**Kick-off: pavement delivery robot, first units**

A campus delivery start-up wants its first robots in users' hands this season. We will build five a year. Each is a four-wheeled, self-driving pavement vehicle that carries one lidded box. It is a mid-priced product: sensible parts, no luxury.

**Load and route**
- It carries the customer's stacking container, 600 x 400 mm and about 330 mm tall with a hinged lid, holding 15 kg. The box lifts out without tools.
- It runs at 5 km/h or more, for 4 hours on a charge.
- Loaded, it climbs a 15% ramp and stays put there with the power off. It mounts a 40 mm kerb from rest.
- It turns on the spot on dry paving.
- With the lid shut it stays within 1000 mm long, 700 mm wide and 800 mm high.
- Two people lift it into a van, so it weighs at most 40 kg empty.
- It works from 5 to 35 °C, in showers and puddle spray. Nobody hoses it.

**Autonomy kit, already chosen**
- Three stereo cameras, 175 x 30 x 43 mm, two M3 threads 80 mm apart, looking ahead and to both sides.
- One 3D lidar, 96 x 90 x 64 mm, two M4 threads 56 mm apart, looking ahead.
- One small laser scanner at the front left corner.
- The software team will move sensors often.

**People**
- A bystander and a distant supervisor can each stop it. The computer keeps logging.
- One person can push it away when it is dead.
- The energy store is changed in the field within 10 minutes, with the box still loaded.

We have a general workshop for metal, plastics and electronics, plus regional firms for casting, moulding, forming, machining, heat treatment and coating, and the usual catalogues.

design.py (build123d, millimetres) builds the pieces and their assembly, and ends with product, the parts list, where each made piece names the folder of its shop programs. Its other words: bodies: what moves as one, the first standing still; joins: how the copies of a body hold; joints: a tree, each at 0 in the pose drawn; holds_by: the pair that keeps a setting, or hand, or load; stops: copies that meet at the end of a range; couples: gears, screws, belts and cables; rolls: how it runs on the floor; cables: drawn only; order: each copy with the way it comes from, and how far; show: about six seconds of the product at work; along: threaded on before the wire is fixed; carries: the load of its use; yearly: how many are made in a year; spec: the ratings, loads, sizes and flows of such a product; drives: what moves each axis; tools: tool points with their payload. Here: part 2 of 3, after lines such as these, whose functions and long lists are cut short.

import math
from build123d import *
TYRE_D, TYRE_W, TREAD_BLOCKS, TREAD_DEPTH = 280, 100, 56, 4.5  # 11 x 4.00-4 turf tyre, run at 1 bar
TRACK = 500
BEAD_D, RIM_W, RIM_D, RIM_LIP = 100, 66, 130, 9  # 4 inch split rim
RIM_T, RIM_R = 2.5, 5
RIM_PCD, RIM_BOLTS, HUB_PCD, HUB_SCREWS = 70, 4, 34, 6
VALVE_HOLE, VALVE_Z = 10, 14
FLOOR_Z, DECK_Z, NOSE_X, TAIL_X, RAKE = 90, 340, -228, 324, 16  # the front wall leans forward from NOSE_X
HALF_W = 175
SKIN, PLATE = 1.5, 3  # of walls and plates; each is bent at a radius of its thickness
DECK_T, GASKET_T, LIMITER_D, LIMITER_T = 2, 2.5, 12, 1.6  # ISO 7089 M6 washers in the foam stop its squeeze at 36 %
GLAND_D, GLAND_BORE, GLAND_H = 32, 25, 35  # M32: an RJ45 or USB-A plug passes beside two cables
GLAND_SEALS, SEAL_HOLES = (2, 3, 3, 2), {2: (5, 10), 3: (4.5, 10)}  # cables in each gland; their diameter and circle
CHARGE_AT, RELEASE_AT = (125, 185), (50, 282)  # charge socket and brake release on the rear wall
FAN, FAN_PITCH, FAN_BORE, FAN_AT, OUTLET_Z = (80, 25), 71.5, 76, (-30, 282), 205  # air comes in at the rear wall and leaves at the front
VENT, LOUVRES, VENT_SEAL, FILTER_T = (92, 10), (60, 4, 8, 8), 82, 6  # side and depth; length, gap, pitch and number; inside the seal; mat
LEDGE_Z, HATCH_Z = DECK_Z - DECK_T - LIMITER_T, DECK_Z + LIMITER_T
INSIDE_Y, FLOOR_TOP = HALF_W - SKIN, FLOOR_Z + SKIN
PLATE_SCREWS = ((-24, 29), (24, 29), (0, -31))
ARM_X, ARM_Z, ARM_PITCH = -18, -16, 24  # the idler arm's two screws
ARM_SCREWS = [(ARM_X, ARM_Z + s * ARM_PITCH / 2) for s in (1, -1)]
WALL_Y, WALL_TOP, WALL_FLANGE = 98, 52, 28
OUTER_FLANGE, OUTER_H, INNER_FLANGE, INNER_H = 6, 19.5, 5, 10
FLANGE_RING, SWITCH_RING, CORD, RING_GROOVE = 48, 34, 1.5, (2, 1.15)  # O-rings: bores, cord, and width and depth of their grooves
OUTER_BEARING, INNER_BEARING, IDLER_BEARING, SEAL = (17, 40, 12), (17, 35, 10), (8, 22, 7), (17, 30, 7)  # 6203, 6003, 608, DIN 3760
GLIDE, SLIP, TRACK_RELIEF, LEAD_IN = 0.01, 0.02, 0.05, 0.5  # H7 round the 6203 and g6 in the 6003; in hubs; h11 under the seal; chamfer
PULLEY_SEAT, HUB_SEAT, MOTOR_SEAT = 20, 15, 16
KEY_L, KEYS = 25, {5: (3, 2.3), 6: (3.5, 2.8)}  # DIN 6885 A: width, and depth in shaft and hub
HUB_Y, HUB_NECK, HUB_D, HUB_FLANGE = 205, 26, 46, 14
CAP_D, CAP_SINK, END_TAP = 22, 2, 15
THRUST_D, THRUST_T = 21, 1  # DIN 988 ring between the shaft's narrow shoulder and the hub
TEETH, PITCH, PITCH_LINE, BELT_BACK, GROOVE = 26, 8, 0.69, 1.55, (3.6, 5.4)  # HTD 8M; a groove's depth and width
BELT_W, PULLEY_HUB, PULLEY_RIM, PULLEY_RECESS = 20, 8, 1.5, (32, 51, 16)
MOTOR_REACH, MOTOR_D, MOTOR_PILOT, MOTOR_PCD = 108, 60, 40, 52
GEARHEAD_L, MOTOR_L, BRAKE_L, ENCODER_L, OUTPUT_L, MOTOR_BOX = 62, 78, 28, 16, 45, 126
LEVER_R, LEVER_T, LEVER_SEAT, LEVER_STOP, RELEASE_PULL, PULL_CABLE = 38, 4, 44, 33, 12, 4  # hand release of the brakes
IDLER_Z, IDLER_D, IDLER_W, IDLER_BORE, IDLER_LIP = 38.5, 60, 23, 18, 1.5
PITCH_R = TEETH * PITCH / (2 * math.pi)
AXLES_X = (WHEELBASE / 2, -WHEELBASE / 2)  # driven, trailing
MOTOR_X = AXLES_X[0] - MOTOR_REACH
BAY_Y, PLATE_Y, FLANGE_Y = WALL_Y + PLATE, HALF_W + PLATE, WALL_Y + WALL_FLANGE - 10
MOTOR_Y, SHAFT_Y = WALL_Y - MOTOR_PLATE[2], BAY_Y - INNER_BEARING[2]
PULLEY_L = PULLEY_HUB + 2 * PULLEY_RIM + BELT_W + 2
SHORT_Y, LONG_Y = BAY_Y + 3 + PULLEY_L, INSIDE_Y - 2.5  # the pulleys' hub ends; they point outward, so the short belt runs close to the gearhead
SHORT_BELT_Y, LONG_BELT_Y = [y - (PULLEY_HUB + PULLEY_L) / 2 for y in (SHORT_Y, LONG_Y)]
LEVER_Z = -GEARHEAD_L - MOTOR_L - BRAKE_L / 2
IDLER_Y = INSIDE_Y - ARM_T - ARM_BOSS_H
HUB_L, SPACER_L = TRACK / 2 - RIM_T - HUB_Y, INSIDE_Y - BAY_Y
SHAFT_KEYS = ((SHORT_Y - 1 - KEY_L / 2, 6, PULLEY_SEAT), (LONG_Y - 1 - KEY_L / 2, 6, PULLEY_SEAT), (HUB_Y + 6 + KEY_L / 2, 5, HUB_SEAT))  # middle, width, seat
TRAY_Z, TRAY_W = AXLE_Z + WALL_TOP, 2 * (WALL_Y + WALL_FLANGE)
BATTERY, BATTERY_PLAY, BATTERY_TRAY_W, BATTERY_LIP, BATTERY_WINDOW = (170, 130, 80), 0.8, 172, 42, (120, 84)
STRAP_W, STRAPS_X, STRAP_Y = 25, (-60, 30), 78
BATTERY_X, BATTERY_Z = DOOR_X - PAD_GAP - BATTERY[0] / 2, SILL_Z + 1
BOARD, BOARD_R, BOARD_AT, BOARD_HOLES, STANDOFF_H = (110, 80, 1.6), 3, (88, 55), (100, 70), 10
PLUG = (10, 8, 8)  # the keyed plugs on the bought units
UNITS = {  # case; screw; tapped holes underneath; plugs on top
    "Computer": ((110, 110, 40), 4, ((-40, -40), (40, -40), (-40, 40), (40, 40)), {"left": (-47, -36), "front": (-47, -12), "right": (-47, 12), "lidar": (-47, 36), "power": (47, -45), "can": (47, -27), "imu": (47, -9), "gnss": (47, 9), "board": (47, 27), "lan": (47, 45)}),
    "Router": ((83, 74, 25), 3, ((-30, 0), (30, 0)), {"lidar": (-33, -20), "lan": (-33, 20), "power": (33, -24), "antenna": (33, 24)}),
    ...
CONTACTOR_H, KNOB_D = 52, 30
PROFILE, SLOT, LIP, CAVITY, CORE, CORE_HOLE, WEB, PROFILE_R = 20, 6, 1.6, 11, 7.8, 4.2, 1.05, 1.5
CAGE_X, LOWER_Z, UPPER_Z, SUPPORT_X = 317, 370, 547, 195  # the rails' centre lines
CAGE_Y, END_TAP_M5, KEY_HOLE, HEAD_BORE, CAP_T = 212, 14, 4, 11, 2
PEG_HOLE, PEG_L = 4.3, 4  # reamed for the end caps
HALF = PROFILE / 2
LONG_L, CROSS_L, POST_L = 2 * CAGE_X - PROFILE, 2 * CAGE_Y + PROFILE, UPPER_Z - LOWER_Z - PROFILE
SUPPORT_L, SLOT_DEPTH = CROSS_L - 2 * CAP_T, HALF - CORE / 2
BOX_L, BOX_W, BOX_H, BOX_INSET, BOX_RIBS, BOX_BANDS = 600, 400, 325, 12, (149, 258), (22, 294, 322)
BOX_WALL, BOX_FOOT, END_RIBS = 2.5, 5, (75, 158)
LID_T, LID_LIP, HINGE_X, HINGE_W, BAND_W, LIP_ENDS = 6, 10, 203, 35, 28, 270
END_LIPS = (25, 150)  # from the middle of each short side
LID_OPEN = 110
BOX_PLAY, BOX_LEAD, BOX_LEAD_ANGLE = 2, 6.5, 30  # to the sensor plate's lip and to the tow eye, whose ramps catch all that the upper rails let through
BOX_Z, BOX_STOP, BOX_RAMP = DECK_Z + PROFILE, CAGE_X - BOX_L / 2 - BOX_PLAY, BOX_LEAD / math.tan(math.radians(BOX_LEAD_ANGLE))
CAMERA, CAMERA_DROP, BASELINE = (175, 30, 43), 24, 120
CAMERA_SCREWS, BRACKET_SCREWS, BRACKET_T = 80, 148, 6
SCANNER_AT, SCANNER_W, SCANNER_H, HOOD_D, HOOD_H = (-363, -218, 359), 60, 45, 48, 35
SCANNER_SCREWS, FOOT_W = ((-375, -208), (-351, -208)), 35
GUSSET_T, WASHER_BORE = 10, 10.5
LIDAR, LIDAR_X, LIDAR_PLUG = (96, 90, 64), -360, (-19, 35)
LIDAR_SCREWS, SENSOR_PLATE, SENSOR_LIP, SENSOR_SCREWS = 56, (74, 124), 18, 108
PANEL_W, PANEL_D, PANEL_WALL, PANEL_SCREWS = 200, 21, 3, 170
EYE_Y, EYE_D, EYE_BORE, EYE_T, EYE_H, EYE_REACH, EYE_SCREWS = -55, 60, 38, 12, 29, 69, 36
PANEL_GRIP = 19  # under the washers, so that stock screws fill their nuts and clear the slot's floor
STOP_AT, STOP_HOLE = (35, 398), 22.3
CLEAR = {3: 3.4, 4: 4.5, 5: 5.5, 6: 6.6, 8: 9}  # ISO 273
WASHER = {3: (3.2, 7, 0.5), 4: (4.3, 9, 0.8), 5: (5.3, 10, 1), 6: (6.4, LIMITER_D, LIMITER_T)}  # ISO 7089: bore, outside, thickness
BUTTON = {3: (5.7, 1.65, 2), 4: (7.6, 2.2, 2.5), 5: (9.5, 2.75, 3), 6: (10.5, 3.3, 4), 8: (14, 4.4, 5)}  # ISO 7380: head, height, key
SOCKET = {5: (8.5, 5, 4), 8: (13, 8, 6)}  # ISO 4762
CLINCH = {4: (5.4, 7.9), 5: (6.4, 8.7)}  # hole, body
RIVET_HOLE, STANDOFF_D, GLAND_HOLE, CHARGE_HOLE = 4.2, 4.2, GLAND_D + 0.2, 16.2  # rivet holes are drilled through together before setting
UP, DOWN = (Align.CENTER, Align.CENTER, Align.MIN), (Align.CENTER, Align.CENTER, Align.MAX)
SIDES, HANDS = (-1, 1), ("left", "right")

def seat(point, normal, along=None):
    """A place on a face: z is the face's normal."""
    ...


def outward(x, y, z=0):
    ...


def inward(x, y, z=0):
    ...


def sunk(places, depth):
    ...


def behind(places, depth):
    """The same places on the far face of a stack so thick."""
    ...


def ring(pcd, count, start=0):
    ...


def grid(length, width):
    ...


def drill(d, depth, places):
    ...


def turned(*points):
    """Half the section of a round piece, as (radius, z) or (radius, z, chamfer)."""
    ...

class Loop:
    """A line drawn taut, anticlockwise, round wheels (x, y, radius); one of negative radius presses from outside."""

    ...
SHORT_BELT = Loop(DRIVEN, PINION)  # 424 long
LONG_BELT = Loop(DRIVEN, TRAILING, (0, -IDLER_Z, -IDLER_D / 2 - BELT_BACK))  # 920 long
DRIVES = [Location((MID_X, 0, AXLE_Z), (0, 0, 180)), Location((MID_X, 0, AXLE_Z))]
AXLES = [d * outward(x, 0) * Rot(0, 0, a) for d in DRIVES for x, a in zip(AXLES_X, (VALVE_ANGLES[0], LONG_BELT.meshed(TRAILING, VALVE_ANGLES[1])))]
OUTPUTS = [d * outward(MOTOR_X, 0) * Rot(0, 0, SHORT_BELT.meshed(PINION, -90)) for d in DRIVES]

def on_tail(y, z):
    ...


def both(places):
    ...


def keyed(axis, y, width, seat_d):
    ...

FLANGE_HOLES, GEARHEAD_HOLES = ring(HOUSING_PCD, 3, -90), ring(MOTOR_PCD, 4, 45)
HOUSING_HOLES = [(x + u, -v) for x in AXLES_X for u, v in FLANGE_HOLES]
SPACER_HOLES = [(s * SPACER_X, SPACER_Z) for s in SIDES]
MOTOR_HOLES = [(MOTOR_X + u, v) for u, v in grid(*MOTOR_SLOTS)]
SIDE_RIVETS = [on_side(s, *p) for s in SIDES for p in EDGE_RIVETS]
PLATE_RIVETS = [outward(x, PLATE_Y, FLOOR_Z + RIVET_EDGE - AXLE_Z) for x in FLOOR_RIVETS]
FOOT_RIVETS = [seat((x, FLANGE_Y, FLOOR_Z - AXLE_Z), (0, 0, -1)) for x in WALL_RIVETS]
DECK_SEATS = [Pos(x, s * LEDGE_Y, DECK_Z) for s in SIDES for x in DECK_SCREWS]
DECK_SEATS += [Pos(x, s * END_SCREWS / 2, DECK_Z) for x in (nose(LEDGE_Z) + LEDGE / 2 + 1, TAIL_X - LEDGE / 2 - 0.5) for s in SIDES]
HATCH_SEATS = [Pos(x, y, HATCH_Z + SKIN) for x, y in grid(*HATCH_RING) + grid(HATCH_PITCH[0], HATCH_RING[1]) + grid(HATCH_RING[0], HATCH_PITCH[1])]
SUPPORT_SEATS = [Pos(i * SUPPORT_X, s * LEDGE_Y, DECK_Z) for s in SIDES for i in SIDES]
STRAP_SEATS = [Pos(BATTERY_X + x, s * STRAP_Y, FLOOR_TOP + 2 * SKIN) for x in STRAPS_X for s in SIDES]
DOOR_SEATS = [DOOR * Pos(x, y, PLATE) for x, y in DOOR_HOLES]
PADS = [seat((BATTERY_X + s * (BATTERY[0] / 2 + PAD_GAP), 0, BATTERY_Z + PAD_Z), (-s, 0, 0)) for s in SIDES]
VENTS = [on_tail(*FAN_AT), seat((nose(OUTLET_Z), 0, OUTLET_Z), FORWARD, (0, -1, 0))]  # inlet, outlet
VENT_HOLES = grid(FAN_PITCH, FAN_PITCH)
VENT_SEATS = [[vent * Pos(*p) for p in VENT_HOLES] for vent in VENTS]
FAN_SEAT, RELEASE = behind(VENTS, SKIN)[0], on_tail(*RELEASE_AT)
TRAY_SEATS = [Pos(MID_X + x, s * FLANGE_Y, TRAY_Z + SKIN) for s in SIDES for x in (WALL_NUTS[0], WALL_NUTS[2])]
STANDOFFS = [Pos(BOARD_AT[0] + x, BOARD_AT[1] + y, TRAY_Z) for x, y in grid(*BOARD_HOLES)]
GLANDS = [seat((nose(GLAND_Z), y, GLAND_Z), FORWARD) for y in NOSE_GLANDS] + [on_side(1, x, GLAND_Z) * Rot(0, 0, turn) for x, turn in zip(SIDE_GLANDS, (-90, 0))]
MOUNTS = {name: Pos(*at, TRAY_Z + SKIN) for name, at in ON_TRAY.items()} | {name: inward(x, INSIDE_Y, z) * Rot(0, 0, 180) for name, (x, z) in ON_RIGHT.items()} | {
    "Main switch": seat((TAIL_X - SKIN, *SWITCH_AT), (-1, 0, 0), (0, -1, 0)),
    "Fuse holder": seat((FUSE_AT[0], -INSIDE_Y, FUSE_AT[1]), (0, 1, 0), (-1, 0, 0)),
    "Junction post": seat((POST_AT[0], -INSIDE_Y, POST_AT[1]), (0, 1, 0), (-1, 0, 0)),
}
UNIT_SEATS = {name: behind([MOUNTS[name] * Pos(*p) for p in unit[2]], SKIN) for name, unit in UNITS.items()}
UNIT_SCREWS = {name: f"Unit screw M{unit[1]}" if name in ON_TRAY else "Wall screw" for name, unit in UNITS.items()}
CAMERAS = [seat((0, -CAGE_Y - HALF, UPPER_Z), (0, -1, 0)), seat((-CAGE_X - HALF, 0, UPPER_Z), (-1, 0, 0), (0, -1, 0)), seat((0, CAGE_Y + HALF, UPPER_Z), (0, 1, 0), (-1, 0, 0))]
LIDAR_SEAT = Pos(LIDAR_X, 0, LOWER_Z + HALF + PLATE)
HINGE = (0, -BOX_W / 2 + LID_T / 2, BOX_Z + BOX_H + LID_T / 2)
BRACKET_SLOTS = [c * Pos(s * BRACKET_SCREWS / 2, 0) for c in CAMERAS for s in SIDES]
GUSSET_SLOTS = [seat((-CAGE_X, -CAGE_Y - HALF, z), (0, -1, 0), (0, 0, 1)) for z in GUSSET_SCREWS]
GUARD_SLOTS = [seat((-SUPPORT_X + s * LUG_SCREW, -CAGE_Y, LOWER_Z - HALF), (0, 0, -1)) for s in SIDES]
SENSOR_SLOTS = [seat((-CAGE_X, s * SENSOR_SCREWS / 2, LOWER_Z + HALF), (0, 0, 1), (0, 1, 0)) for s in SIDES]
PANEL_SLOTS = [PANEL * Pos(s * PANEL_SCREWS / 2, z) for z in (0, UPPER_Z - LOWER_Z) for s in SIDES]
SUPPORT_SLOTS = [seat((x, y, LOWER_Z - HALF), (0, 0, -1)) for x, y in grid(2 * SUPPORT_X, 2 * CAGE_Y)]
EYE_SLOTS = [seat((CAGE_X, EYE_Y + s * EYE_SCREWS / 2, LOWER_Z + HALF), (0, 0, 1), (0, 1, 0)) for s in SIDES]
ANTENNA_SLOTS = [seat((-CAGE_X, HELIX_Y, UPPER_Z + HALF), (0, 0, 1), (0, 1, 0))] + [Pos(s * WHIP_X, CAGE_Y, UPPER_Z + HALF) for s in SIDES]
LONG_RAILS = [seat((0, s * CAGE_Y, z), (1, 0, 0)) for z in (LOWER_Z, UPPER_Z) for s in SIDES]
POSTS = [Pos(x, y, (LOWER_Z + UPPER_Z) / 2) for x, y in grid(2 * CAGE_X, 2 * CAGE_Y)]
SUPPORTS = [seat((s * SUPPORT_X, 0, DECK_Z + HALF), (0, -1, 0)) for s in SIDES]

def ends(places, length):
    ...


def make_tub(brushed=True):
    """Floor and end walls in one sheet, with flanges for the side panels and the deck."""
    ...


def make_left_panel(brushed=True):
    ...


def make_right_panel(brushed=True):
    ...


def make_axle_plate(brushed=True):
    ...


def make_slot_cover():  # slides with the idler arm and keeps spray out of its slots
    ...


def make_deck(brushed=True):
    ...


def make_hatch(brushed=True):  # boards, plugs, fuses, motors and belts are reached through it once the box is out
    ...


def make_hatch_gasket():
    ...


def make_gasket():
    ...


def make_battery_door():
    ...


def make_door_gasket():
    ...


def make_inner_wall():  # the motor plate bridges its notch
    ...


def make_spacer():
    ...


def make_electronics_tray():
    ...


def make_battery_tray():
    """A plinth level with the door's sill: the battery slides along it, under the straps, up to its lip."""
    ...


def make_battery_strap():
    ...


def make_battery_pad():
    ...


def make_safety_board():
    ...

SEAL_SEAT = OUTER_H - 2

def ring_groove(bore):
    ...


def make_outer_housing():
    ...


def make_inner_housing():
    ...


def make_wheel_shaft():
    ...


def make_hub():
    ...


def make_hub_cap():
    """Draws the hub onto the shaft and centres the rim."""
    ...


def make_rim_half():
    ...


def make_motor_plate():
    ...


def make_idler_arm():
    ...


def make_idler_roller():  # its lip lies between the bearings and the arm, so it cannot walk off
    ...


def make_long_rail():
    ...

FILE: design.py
def make_rear_panel():
    """A shallow shell across the rear rails; it carries the stop button."""
    rise = UPPER_Z - LOWER_Z
    screws = [(x, y + rise / 2) for x, y in grid(PANEL_SCREWS, rise)]
    with BuildPart() as panel:
        with BuildSketch():
            with Locations((0, rise / 2)):
                RectangleRounded(PANEL_W, rise + PROFILE, 4)
        extrude(amount=PANEL_D)
        chamfer(panel.edges().group_by(Axis.Z)[-1], 0.5)
        with BuildSketch():
            with Locations((0, rise / 2)):
                RectangleRounded(PANEL_W - 2 * PANEL_WALL, rise + PROFILE - 2 * PANEL_WALL, 2)
                Rectangle(PANEL_W, 2, mode=Mode.SUBTRACT)  # ribs
                Rectangle(2, 2 * rise, mode=Mode.SUBTRACT)
            with Locations(*screws):
                Circle(8, mode=Mode.SUBTRACT)
        extrude(amount=PANEL_D - PANEL_WALL, mode=Mode.SUBTRACT)
        with BuildSketch():
            with Locations((EYE_Y, HALF + EYE_H / 2)):
                Rectangle(EYE_D + 1, EYE_H + 1)
        extrude(amount=PANEL_D, mode=Mode.SUBTRACT)
        with Locations(*[(x, y, PANEL_D) for x, y in screws]):
            CounterBoreHole(CLEAR[4] / 2, WASHER_BORE / 2, PANEL_D - PANEL_GRIP, PANEL_D)
        drill(STOP_HOLE, PANEL_D, [(STOP_AT[0], STOP_AT[1] - LOWER_Z)])
    return panel.part


def make_tow_eye():
    root = HALF + PANEL_D
    with BuildPart() as eye:
        with BuildSketch(Plane.XY.offset(EYE_H)):
            with Locations((EYE_REACH, 0)):
                Circle(EYE_D / 2)
                Rectangle(EYE_REACH + BOX_STOP, EYE_D, align=(Align.MAX, Align.CENTER))
        extrude(amount=-EYE_H)
        with BuildSketch(Plane.XZ):  # the underside sweeps up to the ring
            Polygon((root + 12, 0), (EYE_REACH + EYE_D, 0), (EYE_REACH + EYE_D, EYE_H - EYE_T), (root + 30, EYE_H - EYE_T), align=None)
        extrude(amount=EYE_D, both=True, mode=Mode.SUBTRACT)
        drill(EYE_BORE, EYE_H, [(EYE_REACH, 0)])
        chamfer(eye.edges().group_by(Axis.Z)[-1], 1.5)
        with BuildSketch(Plane.XZ):  # a ramp leads the box in
            Polygon((-BOX_STOP, EYE_H - BOX_RAMP), (BOX_LEAD - BOX_STOP, EYE_H), (-BOX_STOP, EYE_H), align=None)
        extrude(amount=EYE_D, both=True, mode=Mode.SUBTRACT)
        drill(CLEAR[5], EYE_H, [(0, s * EYE_SCREWS / 2) for s in SIDES])
    return eye.part


# ======== Bought units ========
def air_space():
    """The room inside a tyre, which its tube fills."""
    bead, crown, side = BEAD_D / 2, TYRE_D / 2, TYRE_W / 2
    lining = [(bead, 20), (bead + 20, side - 13), (crown - 42, side - 5.5), (crown - 19, side - 15), (crown - 9.5, 18), (crown - 7, 0)]
    with BuildSketch(Plane.XZ) as section:
        with BuildLine():
            Spline(*lining, *[(r, -z) for r, z in lining[-2::-1]], tangents=((1, 1), (-1, 1)))
            Line(lining[0], (bead, -lining[0][1]))
        make_face()
    return section.sketch


def make_tyre():
    bead, flange, crown, side = BEAD_D / 2 - 0.2, RIM_W / 2, TYRE_D / 2, TYRE_W / 2
    wall = [(RIM_D / 2 + 1, flange + 3), (RIM_D / 2 + 12, side - 5), (crown - 42, side), (crown - 27, side - 2.5)]
    tread = [wall[-1], (crown - 14, side - 9), (crown - 4.5, side - 21), (crown, 0)]
    with BuildSketch(Plane.XZ) as section:
        with BuildLine():
            Polyline(tread[-1], (bead + 1, 0), (bead + 1, 20), (bead, 21), (bead, flange - 5), (bead + 5, flange), (RIM_D / 2 - 7, flange), wall[0])
            Spline(*wall)
            Spline(*tread, tangents=((1, -0.3), (0, -1)))
        make_face()
        with Locations((crown - 1, 7), (crown - 3.5, 23)):
            Rectangle(2 * TREAD_DEPTH - 2, 3, mode=Mode.SUBTRACT)  # grooves round the crown
        with Locations((crown - 34, side - 1.3)):
            Circle(1.3)  # rib round the sidewall
        mirror(about=Plane.XZ)
    with BuildPart() as groove:  # one groove across the shoulder
        with BuildSketch(Plane.XZ):
            Polygon((crown - 28, side + 1), (crown - 27, side - 3.5), (crown - 16, side - 12), (crown - 8, side - 23), (crown - TREAD_DEPTH, 1), (crown + 2, 1), (crown + 2, side + 1), align=None)
        extrude(amount=2.5, both=True)
    with BuildPart() as tyre:
        revolve(section.sketch - air_space())
        with Locations(*[Rot(0, 0, (k + 0.25 + half / 2) * 360 / TREAD_BLOCKS) * Rot(180 * half, 0, 0) for k in range(TREAD_BLOCKS) for half in (0, 1)]):
            add(groove.part, mode=Mode.SUBTRACT)
    return tyre.part


def make_inner_tube():
    stem = BEAD_D / 2 - 9
    with BuildPart() as tube:
        revolve(air_space() - offset(air_space(), -1.2, mode=Mode.PRIVATE))
        with Locations(seat((stem, 0, VALVE_Z), (1, 0, 0))):
            Cylinder(4, 9.5, align=UP)
        with Locations((stem, 0, VALVE_Z - 4)):
            Cylinder(4.2, 30, align=UP)  # stands clear of the rim's well, for the pump
    return tube.part


def make_pulley(bore, key, rim=PULLEY_RIM):  # with rim 0 it has no flanges, and a belt slides on from the side
    r, face = PITCH_R - PITCH_LINE, BELT_W + 2 + 2 * (PULLEY_RIM - rim)
    with BuildPart() as pulley:
        Cylinder(19, PULLEY_HUB, align=UP)
        if rim:
            with Locations((0, 0, PULLEY_HUB), (0, 0, PULLEY_HUB + rim + face)):
                Cylinder(r + 2.4, rim, align=UP)
        with BuildSketch(Plane.XY.offset(PULLEY_HUB + rim)):
            Circle(r)
            with PolarLocations(r, TEETH):
                SlotOverall(2 * GROOVE[0], GROOVE[1], mode=Mode.SUBTRACT)
        extrude(amount=face)
        with BuildSketch(Plane.XY.offset(PULLEY_L)):
            Circle(PULLEY_RECESS[1] / 2)
            Circle(PULLEY_RECESS[0] / 2, mode=Mode.SUBTRACT)
        extrude(amount=-PULLEY_RECESS[2], mode=Mode.SUBTRACT)
        Hole(bore / 2)
        Box(bore / 2 + KEYS[key][1], key, 4 * face, align=(Align.MIN, Align.CENTER, Align.CENTER), mode=Mode.SUBTRACT)
        with Locations(*set_screw_seats(bore, key)):
            Cylinder(2.5, 19, align=UP, mode=Mode.SUBTRACT)
    return pulley.part


def set_screw_seats(bore, key):
    """The tips of a pulley's set screws: one on the key, one on the shaft."""
    return [seat((bore / 2 - KEYS[key][0] + key, 0, PULLEY_HUB / 2), (1, 0, 0)), seat((0, bore / 2 - 0.4, PULLEY_HUB / 2), (0, 1, 0))]


def make_set_screws(bore, key):
    over_key, on_shaft = set_screw_seats(bore, key)
    with BuildPart() as screws:
        for tip in (over_key, on_shaft * Pos(0, 0, 0.4)):
            with Locations(tip):
                Cylinder(2.5, 6, align=UP)
            with BuildSketch(Plane(tip).offset(6)):
                RegularPolygon(1.25, 6, major_radius=False)
            extrude(amount=-3, mode=Mode.SUBTRACT)
    return screws.part


def make_belt(loop):
    count, tooth = round(loop.length / PITCH), ((-2.6, 0), (-2.2, 1.7), (-1, 3.1), (1, 3.1), (2.2, 1.7), (2.6, 0))
    with BuildPart() as belt:
        with BuildSketch():
            add(loop.outline(BELT_BACK))
            Polygon(*[loop.at(loop.first_tooth() + k * loop.length / count + s, -PITCH_LINE - depth) for k in range(count) for s, depth in tooth], align=None, mode=Mode.SUBTRACT)
        extrude(amount=BELT_W / 2, both=True)
    return belt.part


def make_gearhead():
    with BuildPart() as head:
        Cylinder(MOTOR_D / 2, GEARHEAD_L, align=DOWN)
        chamfer(head.edges().group_by(Axis.Z)[-1], 1)
        with BuildSketch(Plane.XY.offset(-GEARHEAD_L)):
            RectangleRounded(MOTOR_D + 1, MOTOR_D + 1, 6)
        extrude(amount=16)
        Cylinder(MOTOR_PILOT / 2 - SLIP, 3, align=UP)
        drill(5, 9, GEARHEAD_HOLES)
        Hole(MOTOR_SEAT / 2 + 0.05, 20)
    return head.part


def make_motor():
    with BuildPart() as motor:
        with BuildSketch(Plane.XY.offset(-GEARHEAD_L)) as frame:
            Rectangle(MOTOR_D, MOTOR_D)
            chamfer(frame.vertices(), 7)
        extrude(amount=-MOTOR_L)
        with Locations((0, -MOTOR_D / 2, -MOTOR_BOX)):
            Box(28, 16, 22)  # plug for phases, encoder and brake
    return motor.part


def make_motor_brake():
    with BuildPart() as brake:
        with Locations((0, 0, -GEARHEAD_L - MOTOR_L)):
            Cylinder(MOTOR_D / 2 - 2, BRAKE_L, align=DOWN)
        chamfer(brake.edges().filter_by(GeomType.CIRCLE), 1)
        with BuildSketch(Plane.XY.offset(LEVER_Z)):  # the release lever turns in this groove
            Circle(MOTOR_D / 2)
            Circle(LEVER_SEAT / 2, mode=Mode.SUBTRACT)
        extrude(amount=LEVER_T / 2 + 0.2, both=True, mode=Mode.SUBTRACT)
        with BuildSketch(Plane.XY.offset(LEVER_Z)):  # stop for the cable's sheath
            Polygon((0, -LEVER_STOP - 3), (LEVER_R + 6, -LEVER_STOP - 3), (LEVER_R + 6, -LEVER_STOP), (10, -LEVER_STOP), (10, -MOTOR_D / 2 + 4.5), (0, -MOTOR_D / 2 + 2.4), align=None)
        extrude(amount=6, both=True)
        drill(PULL_CABLE + 0.2, 4, [seat((LEVER_R, -LEVER_STOP, LEVER_Z), (0, 1, 0))])
    return brake.part


def make_brake_lever():  # turned, it lifts the armature on ball ramps, and the brake's springs turn it back
    with BuildPart() as lever:
        with BuildSketch(Plane.XY.offset(LEVER_Z)):
            Circle(LEVER_SEAT / 2 + 3)
            SlotCenterPoint((LEVER_R / 2, 0), (LEVER_R, 0), 2 * LEVER_T)
            Circle(LEVER_SEAT / 2 + 0.1, mode=Mode.SUBTRACT)
        extrude(amount=LEVER_T / 2, both=True)
    return lever.part


def make_release_body():  # for a 16 mm hole
    with BuildPart() as body:
        revolve(turned((5, -40), (7, -40, 1), (7, -4), (10.5, -4), (10.5, -SKIN), (8, -SKIN), (8, 5, 0.5), (5, 5)))
    return body.part


def make_release_knob():  # pulled and twisted, it holds both brakes open
    with BuildPart() as knob:
        revolve(turned((0, -20), (4.95, -20), (4.95, 5), (7, 5), (7, 9), (15, 12), (15, 18, 1.5), (0, 18)))
    return knob.part


def make_motor_encoder():
    with BuildPart() as encoder:
        with Locations((0, 0, -GEARHEAD_L - MOTOR_L - BRAKE_L)):
            Cylinder(MOTOR_D / 2 - 6, ENCODER_L, align=DOWN)
        fillet(encoder.edges().group_by(Axis.Z)[0], 3)
    return encoder.part


MOTOR_KEY = SHAFT_KEYS[0][0] - MOTOR_Y


def make_motor_shaft():
    with BuildPart() as shaft:
        revolve(turned((0, -19.9), (MOTOR_SEAT / 2, -19.9), (MOTOR_SEAT / 2, OUTPUT_L, 1), (0, OUTPUT_L)))
        with BuildSketch(Plane(keyed(Location(), MOTOR_KEY, 5, MOTOR_SEAT))):
            SlotOverall(KEY_L, 5)
        extrude(amount=5, mode=Mode.SUBTRACT)
    return shaft.part


def make_inner_ring(bore, outside, width):
    with BuildPart() as race:
        revolve(turned((bore / 2, 0, 0.3), (bore / 2 + 0.16 * (outside - bore), 0), (bore / 2 + 0.16 * (outside - bore), width), (bore / 2, width, 0.3)))
    return race.part


def make_outer_ring(bore, outside, width):  # with its balls and seals
    r, lip, land = outside / 2, bore / 2 + 0.16 * (outside - bore) + 0.1, outside / 2 - 0.15 * (outside - bore)
    with BuildPart() as race:
        revolve(turned((lip, 0.4), (land, 0.4), (land, 0), (r, 0, 0.3), (r, width, 0.3), (land, width), (land, width - 0.4), (lip, width - 0.4)))
    return race.part


def make_shaft_seal():
    r, rim, w = (SEAL[0] - TRACK_RELIEF) / 2, SEAL[1] / 2, SEAL[2]
    with BuildPart() as seal:
        revolve(turned((r + 1.5, 0), (rim, 0, 0.5), (rim, w, 0.5), (rim - 1.8, w), (rim - 1.8, 2), (r + 2.2, 2), (r + 2.5, w - 0.4), (r + 1.6, w - 0.4), (r, 5), (r + 1.4, 2)))
    return seal.part


def make_key(width):
    with BuildPart() as key:
        with BuildSketch():
            SlotOverall(KEY_L, width)
        extrude(amount=width)
    return key.part


def make_box():
    length, width = BOX_L - 2 * BOX_INSET, BOX_W - 2 * BOX_INSET
    with BuildPart() as box:
        with BuildSketch():
            RectangleRounded(length, width, 6)
        extrude(amount=BOX_H)
        with BuildSketch(*[Plane.XY.offset(z) for z in BOX_BANDS]):
            RectangleRounded(BOX_L, BOX_W, 9)
        extrude(amount=3)
        with BuildSketch(Plane.XY.offset(BOX_BANDS[0])):  # ribs and corner posts
            with Locations(*[(s * x, 0) for s in SIDES for x in BOX_RIBS]):
                RectangleRounded(6, BOX_W - 4, 2)
            with Locations(*[(0, s * y) for s in SIDES for y in END_RIBS]):
                RectangleRounded(BOX_L - 4, 6, 2)
            with Locations(*grid(length + 3, width + 3)):
                RectangleRounded(17, 17, 6)
        extrude(amount=BOX_H - BOX_BANDS[0])
        with BuildSketch(Plane.XY.offset(BOX_BANDS[1] - 42)):
            Rectangle(BOX_L - 4, 2 * END_RIBS[0])  # sills of the hand holds
        extrude(amount=3)
        with BuildSketch(Plane.XY.offset(BOX_FOOT + BOX_WALL)):
            RectangleRounded(length - 2 * BOX_WALL, width - 2 * BOX_WALL, 4)
        extrude(amount=BOX_H, mode=Mode.SUBTRACT)
        with BuildSketch():  # diamond ribs under the floor
            RectangleRounded(length - 24, width - 24, 4)
            for slant in (45, -45):
                with GridLocations(88, 0, 11, 1):
                    Rectangle(2 * width, 3, rotation=slant, mode=Mode.SUBTRACT)
        extrude(amount=BOX_FOOT, mode=Mode.SUBTRACT)
        with Locations(*[(s * HINGE_X, -BOX_W / 2, BOX_BANDS[1]) for s in SIDES]):  # hinge clips
            Box(HINGE_W, BOX_INSET + 1, BOX_H - BOX_BANDS[1], align=(Align.CENTER, Align.MIN, Align.MIN))
            Box(HINGE_W, LID_T, BOX_H + LID_T - BOX_BANDS[1], align=(Align.CENTER, Align.MIN, Align.MIN))
        drill(7, 4, [seat((s * HINGE_X, -BOX_W / 2, BOX_H - 9), (0, -1, 0)) for s in SIDES])
        with Locations(*[seat((s * HINGE_X, HINGE[1], BOX_H + LID_T / 2), (1, 0, 0)) for s in SIDES]):
            Cylinder(1.5, HINGE_W + 12)
    return box.part


def make_lid():
    """Its origin lies on the hinge line. Opened, the stacking lip there lands on the rim of the box."""
    r, centre = LID_T / 2, BOX_W / 2 - LID_T / 2
    heel = r * math.sqrt(2) * math.cos(math.radians(225 - LID_OPEN))
    fields = [(BAND_W / 2, HINGE_X - BAND_W / 2), (HINGE_X + BAND_W / 2, BOX_L / 2 - 20)]
    lips = [(BAND_W / 2 - 3, HINGE_X - HINGE_W / 2 - 0.5), (HINGE_X + HINGE_W / 2 + 0.5, LIP_ENDS + LID_LIP)]
    with BuildPart() as lid:
        with BuildSketch(Plane.XY.offset(-r)):
            Rectangle(BOX_L, BOX_W - r, align=(Align.CENTER, Align.MIN))
        extrude(amount=LID_T)
        fillet(lid.edges().filter_by(Axis.Z).group_by(Axis.Y)[-1], 9)
        with Locations(Rot(0, 90, 0)):
            Cylinder(r - 0.1, BOX_L - 16)
        with BuildSketch(Plane.XY.offset(r)):  # sunk fields between the bands
            for a, b in fields:
                with Locations(*[(x, centre + y) for x, y in grid(a + b, centre - 4)]):
                    RectangleRounded(b - a, centre - 10, 3)
        extrude(amount=-4, mode=Mode.SUBTRACT)
        for y in (heel, BOX_W - r - 6):
            with BuildSketch(Plane.XZ.offset(-y)):
                for a, b in lips:
                    Polygon((a, r - 1), (b, r - 1), (b - (1.2 if b > LIP_ENDS else 0.4) * LID_LIP, r + LID_LIP), (a + 0.4 * LID_LIP, r + LID_LIP), align=None)
                mirror(about=Plane.YZ)
            extrude(amount=5, dir=(0, 1, 0))
        with BuildSketch(*[Plane.YZ.offset(s * (BOX_L / 2 - 15)) for s in SIDES]):  # stacking lips on the short sides
            with Locations(*[(centre + s * sum(END_LIPS) / 2, r) for s in SIDES]):
                Trapezoid(END_LIPS[1] - END_LIPS[0], LID_LIP, 55, align=(Align.CENTER, Align.MIN))
        extrude(amount=4, both=True)
        with Locations(*[(s * HINGE_X, 0, 0) for s in SIDES]):
            Box(HINGE_W + 1, 3 * r + 0.6, 2 * LID_T, mode=Mode.SUBTRACT)
            Cylinder(1.6, HINGE_W + 13, rotation=(0, 90, 0), mode=Mode.SUBTRACT)
    return lid.part


def make_camera():
    length, height, depth = CAMERA
    with BuildPart() as camera:
        with BuildSketch():
            RectangleRounded(length, height, 11)
        extrude(amount=depth - 2)
        drill(3, 6, [(s * CAMERA_SCREWS / 2, 0) for s in SIDES])
        Box(14, 14, 14, align=DOWN)  # angled USB-C plug
    return camera.part


def make_camera_front():
    length, height, depth = CAMERA
    with BuildPart() as front:
        with BuildSketch(Plane.XY.offset(depth - 2)):
            RectangleRounded(length, height, 11)
        extrude(amount=2)
        chamfer(front.edges().group_by(Axis.Z)[-1], 1)
        drill(22, 0.8, [(s * BASELINE / 2, 0, depth) for s in SIDES])
        drill(11, 1.5, [(s * BASELINE / 2, 0, depth) for s in SIDES])
    return front.part


SCANNER_PLUGS = [seat((SCANNER_W / 2 * math.cos(a), SCANNER_W / 2 * math.sin(a), -z), (math.cos(a), math.sin(a), 0), (0, 0, 1)) for a, z in ((-math.pi / 4, 16), (math.pi / 4, 24))]  # data, supply


def make_scanner():
    with BuildPart() as scanner:
        with BuildSketch():
            RectangleRounded(SCANNER_W, SCANNER_W, 8, rotation=45)
        extrude(amount=-SCANNER_H)
        chamfer(scanner.edges().group_by(Axis.Z)[0], 3)
        drill(3, 6, [(x - SCANNER_AT[0], y - SCANNER_AT[1]) for x, y in SCANNER_SCREWS])
        with Locations(*SCANNER_PLUGS):
            Cylinder(7, 12)  # M12 plugs
        with Locations(*[Rot(0, 0, 225) * Pos(SCANNER_W / 2, 0, -z) for z in (12, 19)]):
            Box(1.5, 12, 4, mode=Mode.SUBTRACT)  # windows of the status lamps
    return scanner.part


def make_scanner_hood():
    with BuildPart() as hood:
        revolve(turned((0, -SCANNER_H - HOOD_H), (HOOD_D / 2 - 1.5, -SCANNER_H - HOOD_H, 2), (HOOD_D / 2 + 1, -SCANNER_H), (0, -SCANNER_H)))
    return hood.part


def make_lidar():
    length, width, height = LIDAR
    with BuildPart() as lidar:
        Box(length, width, height, align=UP)
        fillet(lidar.edges().filter_by(Axis.Z), 5)
        chamfer(lidar.edges().group_by(Axis.Z)[-1], 1.5)
        with Locations((-length / 2, 0, height / 2)):
            Box(3, width - 20, height - 18, mode=Mode.SUBTRACT)  # window
        with Locations((0, 0, height - 7)):
            Box(length + 2, width + 2, 1, mode=Mode.SUBTRACT)  # seam of the cover
            Box(length - 4, width - 4, 1)
        drill(4, 7, [(0, s * LIDAR_SCREWS / 2) for s in SIDES])
    return lidar.part


def make_lidar_plug():
    with BuildPart() as plug:
        with BuildSketch(Plane.XZ.offset(LIDAR[1] / 2)):
            with Locations(LIDAR_PLUG):
                RectangleRounded(22, 16, 3)
        extrude(amount=12)
        with Locations(seat((LIDAR_PLUG[0], -LIDAR[1] / 2, LIDAR_PLUG[1]), (0, -1, 0))):
            Cylinder(5.5, 26, align=UP)
    return plug.part


def make_antenna(d, height):
    with BuildPart() as antenna:
        Cylinder(d / 2, height, align=UP)
        fillet(antenna.edges().group_by(Axis.Z)[-1], 3)
        with Locations((0, 0, 20)):
            Torus(d / 2, 0.6, mode=Mode.SUBTRACT)  # seam between foot and radome
        Cylinder(2.5, 5, align=DOWN)  # M5 stud
    return antenna.part


def make_battery():
    with BuildPart() as battery:
        Box(*BATTERY, align=UP)
        fillet(battery.edges(), 4)
        with Locations(*[(x, y, BATTERY[2]) for x, y in BATTERY_PLUGS.values()]):
            Box(*PLUG, align=UP)
        with Locations((BATTERY[0] / 2 - 7, 0, BATTERY[2])):
            Box(4, 60, 10, align=UP)  # a rib to pull it by
    return battery.part


BATTERY_PLUGS = {"plus": (55, -52), "minus": (55, -34), "charge": (55, 45)}  # just behind the door


def plug_height(name):
    return CONTACTOR_H if name == "Contactor" else UNITS[name][0][2]


def make_unit(name, fins=0, fan=0):
    """A bought module: its case, tapped from below, with its plugs, and fins or a fan where it has them."""
    (length, width, height), screw, holes, plugs = UNITS[name]
    with BuildPart() as case:
        with BuildSketch():
            RectangleRounded(length, width, 4)
        extrude(amount=height)
        chamfer(case.edges().group_by(Axis.Z)[-1], 1)
        if plug_height(name) > height:
            Cylinder(width / 2 - 1, plug_height(name), align=UP)
        if fins:
            with Locations((0, 0, height)):
                with GridLocations(0, 6, 1, fins):
                    Box(length - 32, 2, 6 + fan / 5, align=UP)
        if fan:
            with Locations((0, 0, height + 6 + fan / 5)):
                Box(fan, fan, 10, align=UP)
                with Locations((0, 0, 3)):
                    Cylinder(fan / 2 - 2, 7, align=UP, mode=Mode.SUBTRACT)
                    Cylinder(fan / 5, 6, align=UP)
                    with PolarLocations(0.32 * fan, 7):
                        Box(0.28 * fan, 1, 6, align=UP)
        with Locations(*[(x, y, plug_height(name)) for x, y in plugs.values()]):
            Box(*PLUG, align=UP)
        drill(screw, 2 * screw, holes)
    return case.part


def spindle(play):
    return turned((0, 0), (4 + play, 0), (4 + play, 3 - play), (6 + play, 3 - play), (6 + play, 5 + play), (0, 5 + play))


def make_main_switch():
    with BuildPart() as case:
        add(make_unit("Main switch"))
        revolve(spindle(0.1), mode=Mode.SUBTRACT)
        extrude(ring_groove(SWITCH_RING), RING_GROOVE[1], mode=Mode.SUBTRACT)
    return case.part


def make_switch_knob():
    with BuildPart() as knob:
        revolve(spindle(0))
        Cylinder(KNOB_D / 2, 8, align=DOWN)
        with BuildSketch(Plane.XY.offset(-8)):
            SlotOverall(KNOB_D - 2, 8, 90)
        extrude(amount=-12)
    return knob.part


def make_stop_body():  # for a 22 mm hole
    with BuildPart() as body:
        Cylinder(14.75, 11, align=UP)
        fillet(body.edges().group_by(Axis.Z)[-1], 1.2)
        Cylinder(11, 13, align=DOWN)
        drill(18.3, 6, [(0, 0, 11)])
    return body.part


def make_stop_head():
    with BuildPart() as head:
        with Locations((0, 0, 20)):
            Cylinder(15, 19, align=UP)
        fillet(head.edges().group_by(Axis.Z)[-1], 9)
        with Locations((0, 0, 10.2)):
            Cylinder(9, 10, align=UP)
    return head.part


def make_stop_contacts():  # potted, with its lead at the side
    with BuildPart() as contacts:
        with BuildSketch(Plane.XY.offset(-13)):
            RectangleRounded(29.5, 29.5, 4)
        extrude(amount=-17)
    return contacts.part


def make_panel_nut(d, across, height):
    with BuildPart() as nut:
        with BuildSketch():
            RegularPolygon(across / 2, 6, major_radius=False)
            Circle(d / 2, mode=Mode.SUBTRACT)
        extrude(amount=height)
    return nut.part


def make_gland():
    r, bore = GLAND_D / 2, GLAND_BORE / 2
    with BuildPart() as gland:
        revolve(turned((bore, -10), (r, -10, 0.7), (r, 0), (r + 1.8, 0), (r + 1.8, GLAND_H, 4), (bore, GLAND_H)))
        with BuildSketch(Plane.XY.offset(1), Plane.XY.offset(14)):
            RegularPolygon(r + 2, 6, major_radius=False)
            Circle(bore, mode=Mode.SUBTRACT)
        extrude(amount=7)
    return gland.part


def gland_holes(cables):
    return ring(SEAL_HOLES[cables][1], cables, 90)


def make_gland_seal(cables):
    with BuildPart() as seal:
        with BuildSketch(Plane.XY.offset(GLAND_H - 1)):
            Circle(GLAND_BORE / 2)
            with Locations(*gland_holes(cables)):
                Circle(SEAL_HOLES[cables][0] / 2, mode=Mode.SUBTRACT)
        extrude(amount=-10)
    return seal.part


def make_charge_socket():  # its contacts are female and cannot be touched
    with BuildPart() as socket:
        revolve(turned((0, -12), (6, -12), (6, -7.5), (8, -7.5), (8, -2.5), (9.5, -2.5), (9.5, 0), (8, 0), (8, 11.5, 0.5), (0, 11.5)))
        drill(2, 9, [(x, y, 11.5) for x, y in ring(7.6, 3, 90)])
    return socket.part


def make_charge_cap():
    with BuildPart() as cap:
        revolve(turned((8, 4.5), (10, 4.5), (10, 13.5, 1), (0, 13.5), (0, 11.5), (8, 11.5)))
    return cap.part


def make_o_ring(bore):
    with BuildPart() as seal:
        Torus((bore + CORD) / 2, CORD / 2)
    return seal.part


def make_fan():
    side, depth = FAN
    with BuildPart() as fan:
        with BuildSketch(Plane.XY, Plane.XY.offset(depth - 4)):
            RectangleRounded(side, side, 4)
        extrude(amount=4)
        Cylinder(side / 2 - 0.5, depth, align=UP)
        Hole(FAN_BORE / 2)
        drill(4.3, depth, VENT_HOLES)
        with Locations((0, 0, 2)):
            Cylinder(17, depth - 2, align=UP)
        with Locations((0, 0, depth)):
            with PolarLocations(FAN_BORE / 2 - 10, 3):
                Box(24, 4, 3, align=DOWN)  # struts
        with Locations((0, 0, depth / 2 - 1)):
            with PolarLocations(FAN_BORE / 2 - 13, 7):
                Box(21, 20, 1.2, rotation=(40, 0, 0))  # blades
    return fan.part


def vent_seal_outline():
    with BuildSketch() as outline:
        RectangleRounded(*[VENT_SEAL + 2 * RING_GROOVE[0]] * 2, 3 + RING_GROOVE[0])
        RectangleRounded(VENT_SEAL, VENT_SEAL, 3, mode=Mode.SUBTRACT)
    return outline.sketch


def make_vent_seal():
    with BuildPart() as seal:
        extrude(Pos(0, 0, RING_GROOVE[1]) * vent_seal_outline(), -CORD)
    return seal.part


def make_vent_filter():
    length, _, pitch, count = LOUVRES
    with BuildPart() as mat:
        with BuildSketch():
            Circle(FAN_BORE / 2)
            Rectangle(length, count * pitch)
        extrude(amount=FILTER_T)
    return mat.part


def make_vent():  # its louvres open downward
    (side, depth), (length, gap, pitch, count) = VENT, LOUVRES
    with BuildPart() as vent:
        with BuildSketch():
            RectangleRounded(side, side, 5)
        extrude(amount=depth)
        chamfer(vent.edges().group_by(Axis.Z)[-1], 1)
        add(make_vent_filter(), mode=Mode.SUBTRACT)
        extrude(vent_seal_outline(), RING_GROOVE[1], mode=Mode.SUBTRACT)
        with Locations((0, 0, depth - 2)):
            with GridLocations(0, pitch, 1, count):
                Box(length, gap, 10, rotation=(35, 0, 0), mode=Mode.SUBTRACT)
        drill(4, depth, VENT_HOLES)  # brass inserts M4
    return vent.part


def make_rail_cap():
    root, barb = PEG_HOLE / 2 - 0.1, PEG_HOLE / 2 + 0.04
    with BuildPart() as cap:
        with BuildSketch():
            RectangleRounded(PROFILE, PROFILE, PROFILE_R)
        extrude(amount=CAP_T)
        revolve(turned((0, 0), (root, 0), (root, -1), (barb, -1), (root, -2.5), (barb, -2.5), (root - 0.2, -PEG_L), (0, -PEG_L)))  # barbed peg
    return cap.part


def make_cable_tie():
    """Closed round a rail or post and the cable that lies on it."""
    loop = Loop(*[(x, y, PROFILE_R) for x, y in ring((PROFILE - 2 * PROFILE_R) * math.sqrt(2), 4, -45)], (0, -HALF - 3, 3))
    with BuildPart() as tie:
        extrude(loop.outline(1.1), 1.8, both=True)
        with Locations((-HALF + 3, HALF + 0.5)):
            Box(6, 4.5, 6, align=(Align.CENTER, Align.MIN, Align.CENTER))
        extrude(loop.outline(), 4, both=True, mode=Mode.SUBTRACT)
    return tie.part

def make_bundle_tie():
    """Closed round two cables."""
    with BuildPart() as tie:
        with BuildSketch():
            SlotCenterToCenter(5, 7.2, 90)
            with Locations((5, 0)):
                Rectangle(4, 5)
            SlotCenterToCenter(5, 5, 90, mode=Mode.SUBTRACT)
        extrude(amount=1.8, both=True)
    return tie.part


# ======== Fasteners ========
def make_screw(standard, d, length):
    across, height, key = (BUTTON if standard == "ISO7380" else SOCKET)[d]
    r, tip = across / 2, 0.12 * min(d, 5)
    with BuildPart() as screw:
        with BuildSketch(Plane.XZ):
            with BuildLine():
                Polyline((0.4 * across, height) if standard == "ISO4762" else (0.2 * across, height), (0, height), (0, -length), (d / 2 - tip, -length), (d / 2, tip - length), (d / 2, 0), (r, 0), (r, 0.15 * height))
                if standard == "ISO7380":
                    RadiusArc((r, 0.15 * height), (0.2 * across, height), -0.6 * across)
                else:
                    Polyline((r, 0.15 * height), (r, 0.9 * height), (0.4 * across, height))
            make_face()
        revolve()
        with BuildSketch(Plane.XY.offset(height)):
            RegularPolygon(key / 2, 6, major_radius=False)
        extrude(amount=-0.55 * height, mode=Mode.SUBTRACT)
    return screw.part


def make_lock_nut():  # M8
    with BuildPart() as nut:
        with BuildSketch():
            RegularPolygon(6.5, 6, major_radius=False, rotation=30)
        extrude(amount=6.8)
        Cylinder(6.1, 9.2, align=UP)
        Hole(4)
    return nut.part


def make_washer(bore, outside, thickness):
    with BuildPart() as washer:
        Cylinder(outside / 2, thickness, align=UP)
        Hole(bore / 2)
    return washer.part


def make_clinch_nut(d):
    with BuildPart() as nut:
        Cylinder(CLINCH[d][1] / 2, 2, align=UP)
        Cylinder(CLINCH[d][0] / 2, 0.9, align=DOWN)
        Hole(d / 2)
    return nut.part


def make_standoff():
    with BuildPart() as standoff:
        Cylinder(STANDOFF_D / 2, STANDOFF_H, align=UP)
        Hole(1.5)
    return standoff.part


def make_hammer_nut(d):
    with BuildPart() as nut:
        for length, depth in ((10, -3.1), (5.8, 1.3)):  # head and neck; two round corners let it turn one way
            with BuildSketch() as plan:
                Rectangle(5.8, length)
                fillet([v for v in plan.vertices() if v.X * v.Y > 0], 2.6)
            extrude(amount=depth)
        with BuildSketch(Plane.YZ):
            Polygon((-4, -3.1), (4, -3.1), (8.4, 1.3), (-8.4, 1.3), align=None)
        extrude(amount=3, both=True, mode=Mode.INTERSECT)
        Hole(d / 2)
    return nut.part


def make_rivet(grip):
    """A closed-end blind rivet as set."""
    with BuildPart() as rivet:
        revolve(turned((0, 0.5), (0, -grip - 4), (2.1, -grip - 4), (2.9, -grip - 1.6), (2.9, -grip), (2, -grip), (2, 0), (4.2, 0), (4.2, 0.6), (2.7, 1.4), (1.2, 1.7), (1.2, 0.5)))
    return rivet.part


# ======== Places of all copies ========
def on_axles(*places):
    return [a * p for a in AXLES for p in places]


FLIP = Rot(180, 0, 0)
WHEEL = Pos(0, 0, TRACK / 2)
AT = {
    "Axle pulley": [a * Pos(0, 0, SHORT_Y) * FLIP for a in AXLES[::2]],
    "Link pulley": on_axles(Pos(0, 0, LONG_Y) * FLIP)[::2],
    "Plain pulley": on_axles(Pos(0, 0, LONG_Y) * FLIP)[1::2],
    "Motor pulley": [o * Pos(0, 0, SHORT_Y) * FLIP for o in OUTPUTS],
    "Gearmotor": both([outward(MOTOR_X, MOTOR_Y)]),
    "Idler": both([inward(0, IDLER_Y, IDLER_Z)]),
    "Outer bearing": on_axles(Pos(0, 0, HALF_W)),
    "Inner bearing": on_axles(Pos(0, 0, SHAFT_Y)),
    "Idler bearing": both([inward(0, IDLER_Y - k * IDLER_BEARING[2], IDLER_Z) for k in (0, 1)]),
    "Camera": [c * Pos(0, -CAMERA_DROP, BRACKET_T) for c in CAMERAS],
    "Hammer nut M4": sunk(BRACKET_SLOTS + GUSSET_SLOTS + GUARD_SLOTS + SENSOR_SLOTS + PANEL_SLOTS, LIP),
    "Hammer nut M5": sunk(SUPPORT_SLOTS + EYE_SLOTS + ANTENNA_SLOTS, LIP),
    "Wall nut": both([outward(x, BAY_Y, z) for x, z in HOUSING_HOLES + MOTOR_HOLES]),
    "Panel nut": both([inward(x, INSIDE_Y, z) for x, z in (*HOUSING_HOLES, *PLATE_SCREWS)]),
    "Support nut": behind(SUPPORT_SEATS, DECK_Z - LEDGE_Z + SKIN),
    "Deck nut": behind(DECK_SEATS, DECK_Z - LEDGE_Z + SKIN),
    "Hatch nut": behind(HATCH_SEATS, SKIN + LIMITER_T + DECK_T),
    "Deck limiter": sunk(DECK_SEATS + SUPPORT_SEATS, DECK_T + LIMITER_T),
    "Hatch limiter": sunk(HATCH_SEATS, SKIN + LIMITER_T),
    "Door nut": behind(DOOR_SEATS, PLATE + LIMITER_T + SKIN),
    "Door limiter": sunk(DOOR_SEATS, PLATE + LIMITER_T),
    "Tray nut": behind(TRAY_SEATS, SKIN + PLATE),
    "Floor nut": behind(STRAP_SEATS, 3 * SKIN),
    "Side rivet": SIDE_RIVETS,
    "Plate rivet": both(PLATE_RIVETS),
    "Foot rivet": both(FOOT_RIVETS),
    "Rim nut": on_axles(*[WHEEL * FLIP * Rot(0, 0, 45 + k * 360 / RIM_BOLTS) * Pos(RIM_PCD / 2, 0, RIM_T) for k in range(RIM_BOLTS)]),
    "Rail cap": ends(SUPPORTS, SUPPORT_L),
    "Gland nut": behind(GLANDS, SKIN),
    "Standoff": STANDOFFS,
}
SCREWS = {  # standard, thread, length, seats; all that go into metal threads are set with medium thread locker, which also seals them
    "Inner housing screw": ("ISO7380", 5, 10, both([inward(x, WALL_Y - INNER_FLANGE, z) for x, z in HOUSING_HOLES])),
    "Outer housing screw": ("ISO7380", 5, 16, both([outward(x, PLATE_Y + OUTER_FLANGE, z) for x, z in HOUSING_HOLES])),
    "Inner spacer screw": ("ISO7380", 5, 12, both([inward(x, WALL_Y, z) for x, z in SPACER_HOLES])),
    "Outer spacer screw": ("ISO7380", 5, 16, both([outward(x, PLATE_Y, z) for x, z in SPACER_HOLES])),
    "Plate screw": ("ISO7380", 5, 8, both([outward(x, PLATE_Y, z) for x, z in PLATE_SCREWS])),
    "Arm screw": ("ISO7380", 4, 12, both([outward(x, PLATE_Y + SKIN, z) for x, z in ARM_SCREWS])),
    "Idler screw": ("ISO4762", 8, 25, sunk(AT["Idler"], -2 * IDLER_BEARING[2])),
    "Gearhead screw": ("ISO7380", 5, 12, both([outward(MOTOR_X + x, WALL_Y, z) for x, z in GEARHEAD_HOLES])),
    "Motor screw": ("ISO4762", 5, 12, both([inward(x, MOTOR_Y, z) for x, z in MOTOR_HOLES])),
    "Hub screw": ("ISO4762", 5, 16, on_axles(*[WHEEL * Pos(x, y, RIM_T) for x, y in ring(HUB_PCD, HUB_SCREWS)])),
    "Rim bolt": ("ISO7380", 8, 16, on_axles(*[WHEEL * Pos(x, y, RIM_T) for x, y in ring(RIM_PCD, RIM_BOLTS, 45)])),
    "End screw": ("ISO7380", 6, 20, on_axles(WHEEL * Pos(0, 0, RIM_T))),
    "Strap screw": ("ISO7380", 4, 8, STRAP_SEATS),
    "Tray screw": ("ISO7380", 4, 8, TRAY_SEATS),
    "Board screw": ("ISO7380", 3, 6, sunk(STANDOFFS, -STANDOFF_H - BOARD[2])),
    **{kind: ("ISO7380", d, 2 * d, [p for name in UNITS if UNIT_SCREWS[name] == kind for p in UNIT_SEATS[name]]) for kind, d in (("Unit screw M3", 3), ("Unit screw M4", 4), ("Wall screw", 4))},
    "Hatch screw": ("ISO7380", 4, 8, HATCH_SEATS),
    "Door screw": ("ISO7380", 4, 10, DOOR_SEATS),
    "Fan screw": ("ISO7380", 4, 35, behind(VENT_SEATS[0], SKIN + FAN[1])),
    "Vent screw": ("ISO7380", 4, 8, behind(VENT_SEATS[1], SKIN)),
    "Deck screw": ("ISO7380", 4, 8, DECK_SEATS),
    "Rail screw": ("ISO7380", 5, 12, sunk(ends(LONG_RAILS, LONG_L), -LIP)),
    "Post screw": ("ISO7380", 5, 12, sunk(ends(POSTS, POST_L), -LIP)),
    "Support screw": ("ISO7380", 5, 20, sunk(SUPPORT_SLOTS, SLOT_DEPTH - PROFILE)),
    "Cage screw": ("ISO7380", 5, 25, sunk(SUPPORT_SEATS, SLOT_DEPTH - PROFILE)),
    "Bracket screw": ("ISO7380", 4, 12, sunk(BRACKET_SLOTS, -BRACKET_T)),
    "Gusset screw": ("ISO7380", 4, 16, sunk(GUSSET_SLOTS, -GUSSET_T)),
    "Camera screw": ("ISO7380", 3, 10, behind([c * Pos(s * CAMERA_SCREWS / 2, 0) for c in AT["Camera"] for s in SIDES], BRACKET_T)),
    "Scanner screw": ("ISO7380", 3, 10, [Pos(x, y, SCANNER_AT[2] + BRACKET_T) for x, y in SCANNER_SCREWS]),
    "Guard screw": ("ISO7380", 4, 12, sunk(GUARD_SLOTS, -BRACKET_T)),
    "Sensor plate screw": ("ISO7380", 4, 8, sunk(SENSOR_SLOTS, -PLATE)),
    "Lidar screw": ("ISO7380", 4, 8, behind([LIDAR_SEAT * Pos(0, s * LIDAR_SCREWS / 2) for s in SIDES], PLATE)),
    "Panel screw": ("ISO7380", 4, 25, sunk(PANEL_SLOTS, -PANEL_GRIP)),
    "Eye screw": ("ISO7380", 5, 35, sunk(EYE_SLOTS, -EYE_H)),
}
WASHERS = {f"{job} screw": f"{job} washer" for job in ("Motor", "Wall", "Support", "Cage", "Bracket", "Gusset", "Camera", "Scanner", "Guard", "Panel", "Eye")}
AT |= {washer: SCREWS[name][3] for name, washer in WASHERS.items()}
AT |= {name: sunk(seats, -WASHER[d][2] if name in WASHERS else 0) for name, (_, d, _, seats) in SCREWS.items()}


def copies(shape, places):
    return [p * shape for p in places]


def screws(name):
    return copies(make_screw(*SCREWS[name][:3]), AT[name])


def washers(screw):
    return copies(make_washer(*WASHER[SCREWS[screw][1]]), AT[WASHERS[screw]])


if __name__ == "__main__":
    assembly = Compound(children=[
        Location() * make_tub(),  # Tub-1
        Location() * make_left_panel(),  # Left panel-1
        Location() * make_right_panel(),  # Right panel-1
        Location() * make_deck(),  # Deck-1
        Location() * make_gasket(),  # Gasket-1
        Location() * make_hatch(),  # Hatch-1
        Location() * make_hatch_gasket(),  # Hatch gasket-1
        Location() * make_battery_door(),  # Battery door-1
        Location() * make_door_gasket(),  # Door gasket-1
        *copies(make_axle_plate(), DRIVES),  # Axle plate
        *copies(make_slot_cover(), both([outward(ARM_X, PLATE_Y, ARM_Z)])),  # Slot cover
        *copies(make_inner_wall(), DRIVES),  # Inner wall
        *copies(make_spacer(), both([outward(x, BAY_Y, z) for x, z in SPACER_HOLES])),  # Spacer
        *copies(make_outer_housing(), both([outward(x, PLATE_Y) for x in AXLES_X])),  # Outer housing
        *copies(make_o_ring(FLANGE_RING), on_axles(Pos(0, 0, PLATE_Y + RING_GROOVE[1] / 2))),  # Flange seal
        *copies(make_inner_housing(), both([inward(x, WALL_Y) for x in AXLES_X])),  # Inner housing
        *copies(make_outer_ring(*OUTER_BEARING), AT["Outer bearing"]),  # 6203 outer ring
        *copies(make_inner_ring(*OUTER_BEARING), AT["Outer bearing"]),  # 6203 inner ring
        *copies(make_outer_ring(*INNER_BEARING), AT["Inner bearing"]),  # 6003 outer ring
        *copies(make_inner_ring(*INNER_BEARING), AT["Inner bearing"]),  # 6003 inner ring
        *copies(make_shaft_seal(), on_axles(Pos(0, 0, PLATE_Y + SEAL_SEAT) * FLIP)),  # Shaft seal
        *copies(make_wheel_shaft(), on_axles(Pos(0, 0, SHAFT_Y))),  # Wheel shaft
        *copies(make_key(6), [keyed(a, *SHAFT_KEYS[0]) for a in AXLES[::2]]),  # Axle key
        *copies(make_key(6), [keyed(a, *SHAFT_KEYS[1]) for a in AXLES]),  # Link key
        *copies(make_key(5), [keyed(a, *SHAFT_KEYS[2]) for a in AXLES]),  # Hub key
        *copies(make_key(5), [keyed(o, MOTOR_Y + MOTOR_KEY, 5, MOTOR_SEAT) for o in OUTPUTS]),  # Motor key
        *copies(make_pulley(PULLEY_SEAT, 6), AT["Axle pulley"]),  # Axle pulley
        *copies(make_set_screws(PULLEY_SEAT, 6), AT["Axle pulley"]),  # Axle pulley set screws
        *copies(make_pulley(PULLEY_SEAT, 6), AT["Link pulley"]),  # Link pulley
        *copies(make_set_screws(PULLEY_SEAT, 6), AT["Link pulley"]),  # Link pulley set screws
        *copies(make_pulley(PULLEY_SEAT, 6, rim=0), AT["Plain pulley"]),  # Plain pulley
        *copies(make_set_screws(PULLEY_SEAT, 6), AT["Plain pulley"]),  # Plain pulley set screws
        *copies(make_pulley(MOTOR_SEAT, 5, rim=0), AT["Motor pulley"]),  # Motor pulley
        *copies(make_set_screws(MOTOR_SEAT, 5), AT["Motor pulley"]),  # Motor pulley set screws
        *copies(make_belt(SHORT_BELT), both([outward(0, SHORT_BELT_Y)])),  # Short belt
        *copies(make_belt(LONG_BELT), both([outward(0, LONG_BELT_Y)])),  # Long belt
        *copies(make_motor_plate(), both([inward(MOTOR_X, WALL_Y)])),  # Motor plate
        *copies(make_gearhead(), AT["Gearmotor"]),  # Gearhead
        *copies(make_motor(), AT["Gearmotor"]),  # Motor
        *copies(make_motor_brake(), AT["Gearmotor"]),  # Motor brake
        *copies(make_brake_lever(), AT["Gearmotor"]),  # Brake lever
        *copies(make_motor_encoder(), AT["Gearmotor"]),  # Motor encoder
        *copies(make_motor_shaft(), [o * Pos(0, 0, MOTOR_Y) for o in OUTPUTS]),  # Motor shaft
        *copies(make_idler_arm(), both([inward(0, INSIDE_Y, IDLER_Z)])),  # Idler arm
        *copies(make_idler_roller(), behind(AT["Idler"], IDLER_LIP - IDLER_W)),  # Idler roller
        *copies(make_outer_ring(*IDLER_BEARING), AT["Idler bearing"]),  # 608 outer ring
        *copies(make_inner_ring(*IDLER_BEARING), AT["Idler bearing"]),  # 608 inner ring
        *copies(make_washer(HUB_SEAT, THRUST_D, THRUST_T), on_axles(Pos(0, 0, HUB_Y - THRUST_T))),  # Thrust ring
        *copies(make_hub(), on_axles(Pos(0, 0, HUB_Y))),  # Hub
        *copies(make_hub_cap(), on_axles(Pos(0, 0, HUB_Y + HUB_L - CAP_SINK))),  # Hub cap
        *copies(make_rim_half(), on_axles(WHEEL, WHEEL * FLIP)),  # Rim half
        *copies(make_tyre(), on_axles(WHEEL)),  # Tyre
        *copies(make_inner_tube(), on_axles(WHEEL)),  # Inner tube
        Pos(BATTERY_X, 0, FLOOR_TOP) * make_battery_tray(),  # Battery tray-1
        Pos(BATTERY_X, 0, BATTERY_Z) * make_battery(),  # Battery-1
        *copies(make_battery_strap(), [Pos(BATTERY_X + x, 0, FLOOR_TOP + SKIN) for x in STRAPS_X]),  # Battery strap
        *copies(make_battery_pad(), PADS),  # Battery pad
        Location() * make_electronics_tray(),  # Electronics tray-1
        Pos(*BOARD_AT, TRAY_Z + STANDOFF_H) * make_safety_board(),  # Safety board-1
        *copies(make_standoff(), STANDOFFS),  # Standoff
        *copies(make_vent(), VENTS),  # Vent
        *copies(make_vent_filter(), VENTS),  # Vent filter
        *copies(make_vent_seal(), VENTS),  # Vent seal
        FAN_SEAT * make_fan(),  # Fan-1
        RELEASE * make_release_body(),  # Release body-1
        RELEASE * make_release_knob(),  # Release knob-1
        RELEASE * make_panel_nut(16, 18, 2),  # Release nut-1
        MOUNTS["Computer"] * make_unit("Computer", fins=13, fan=60),  # Computer-1
        MOUNTS["Router"] * make_unit("Router"),  # Router-1
        MOUNTS["Converter 12 V"] * make_unit("Converter 12 V", fins=9),  # Converter 12 V-1
        MOUNTS["Converter 5 V"] * make_unit("Converter 5 V", fins=5),  # Converter 5 V-1
        MOUNTS["Inertial unit"] * make_unit("Inertial unit"),  # Inertial unit-1
        MOUNTS["Satellite receiver"] * make_unit("Satellite receiver"),  # Satellite receiver-1
        MOUNTS["Radio stop"] * make_unit("Radio stop"),  # Radio stop-1
        MOUNTS["Motor controller"] * make_unit("Motor controller", fins=8),  # Motor controller-1
        MOUNTS["Contactor"] * make_unit("Contactor"),  # Contactor-1
        MOUNTS["Main switch"] * make_main_switch(),  # Main switch-1
        MOUNTS["Main switch"] * make_switch_knob(),  # Switch knob-1
        MOUNTS["Main switch"] * Pos(0, 0, RING_GROOVE[1] / 2) * make_o_ring(SWITCH_RING),  # Switch seal-1
        MOUNTS["Fuse block"] * make_unit("Fuse block"),  # Fuse block-1
        MOUNTS["Sensor fuses"] * make_unit("Sensor fuses"),  # Sensor fuses-1
        MOUNTS["Fuse holder"] * make_unit("Fuse holder"),  # Fuse holder-1
        MOUNTS["Junction post"] * make_unit("Junction post"),  # Junction post-1
        on_tail(*CHARGE_AT) * Pos(0, 0, -SKIN) * make_charge_socket(),  # Charge socket-1
        on_tail(*CHARGE_AT) * make_panel_nut(16, 18, 2),  # Charge socket nut-1
        on_tail(*CHARGE_AT) * Pos(0, 0, -SKIN) * make_charge_cap(),  # Charge cap-1
        *copies(make_gland(), GLANDS),  # Gland
        *copies(make_gland_seal(2), [g for g, n in zip(GLANDS, GLAND_SEALS) if n == 2]),  # Two-hole seal
        *copies(make_gland_seal(3), [g for g, n in zip(GLANDS, GLAND_SEALS) if n == 3]),  # Three-hole seal
        *copies(make_panel_nut(GLAND_D, 41, 7), AT["Gland nut"]),  # Gland nut
        *copies(make_long_rail(), LONG_RAILS),  # Long rail
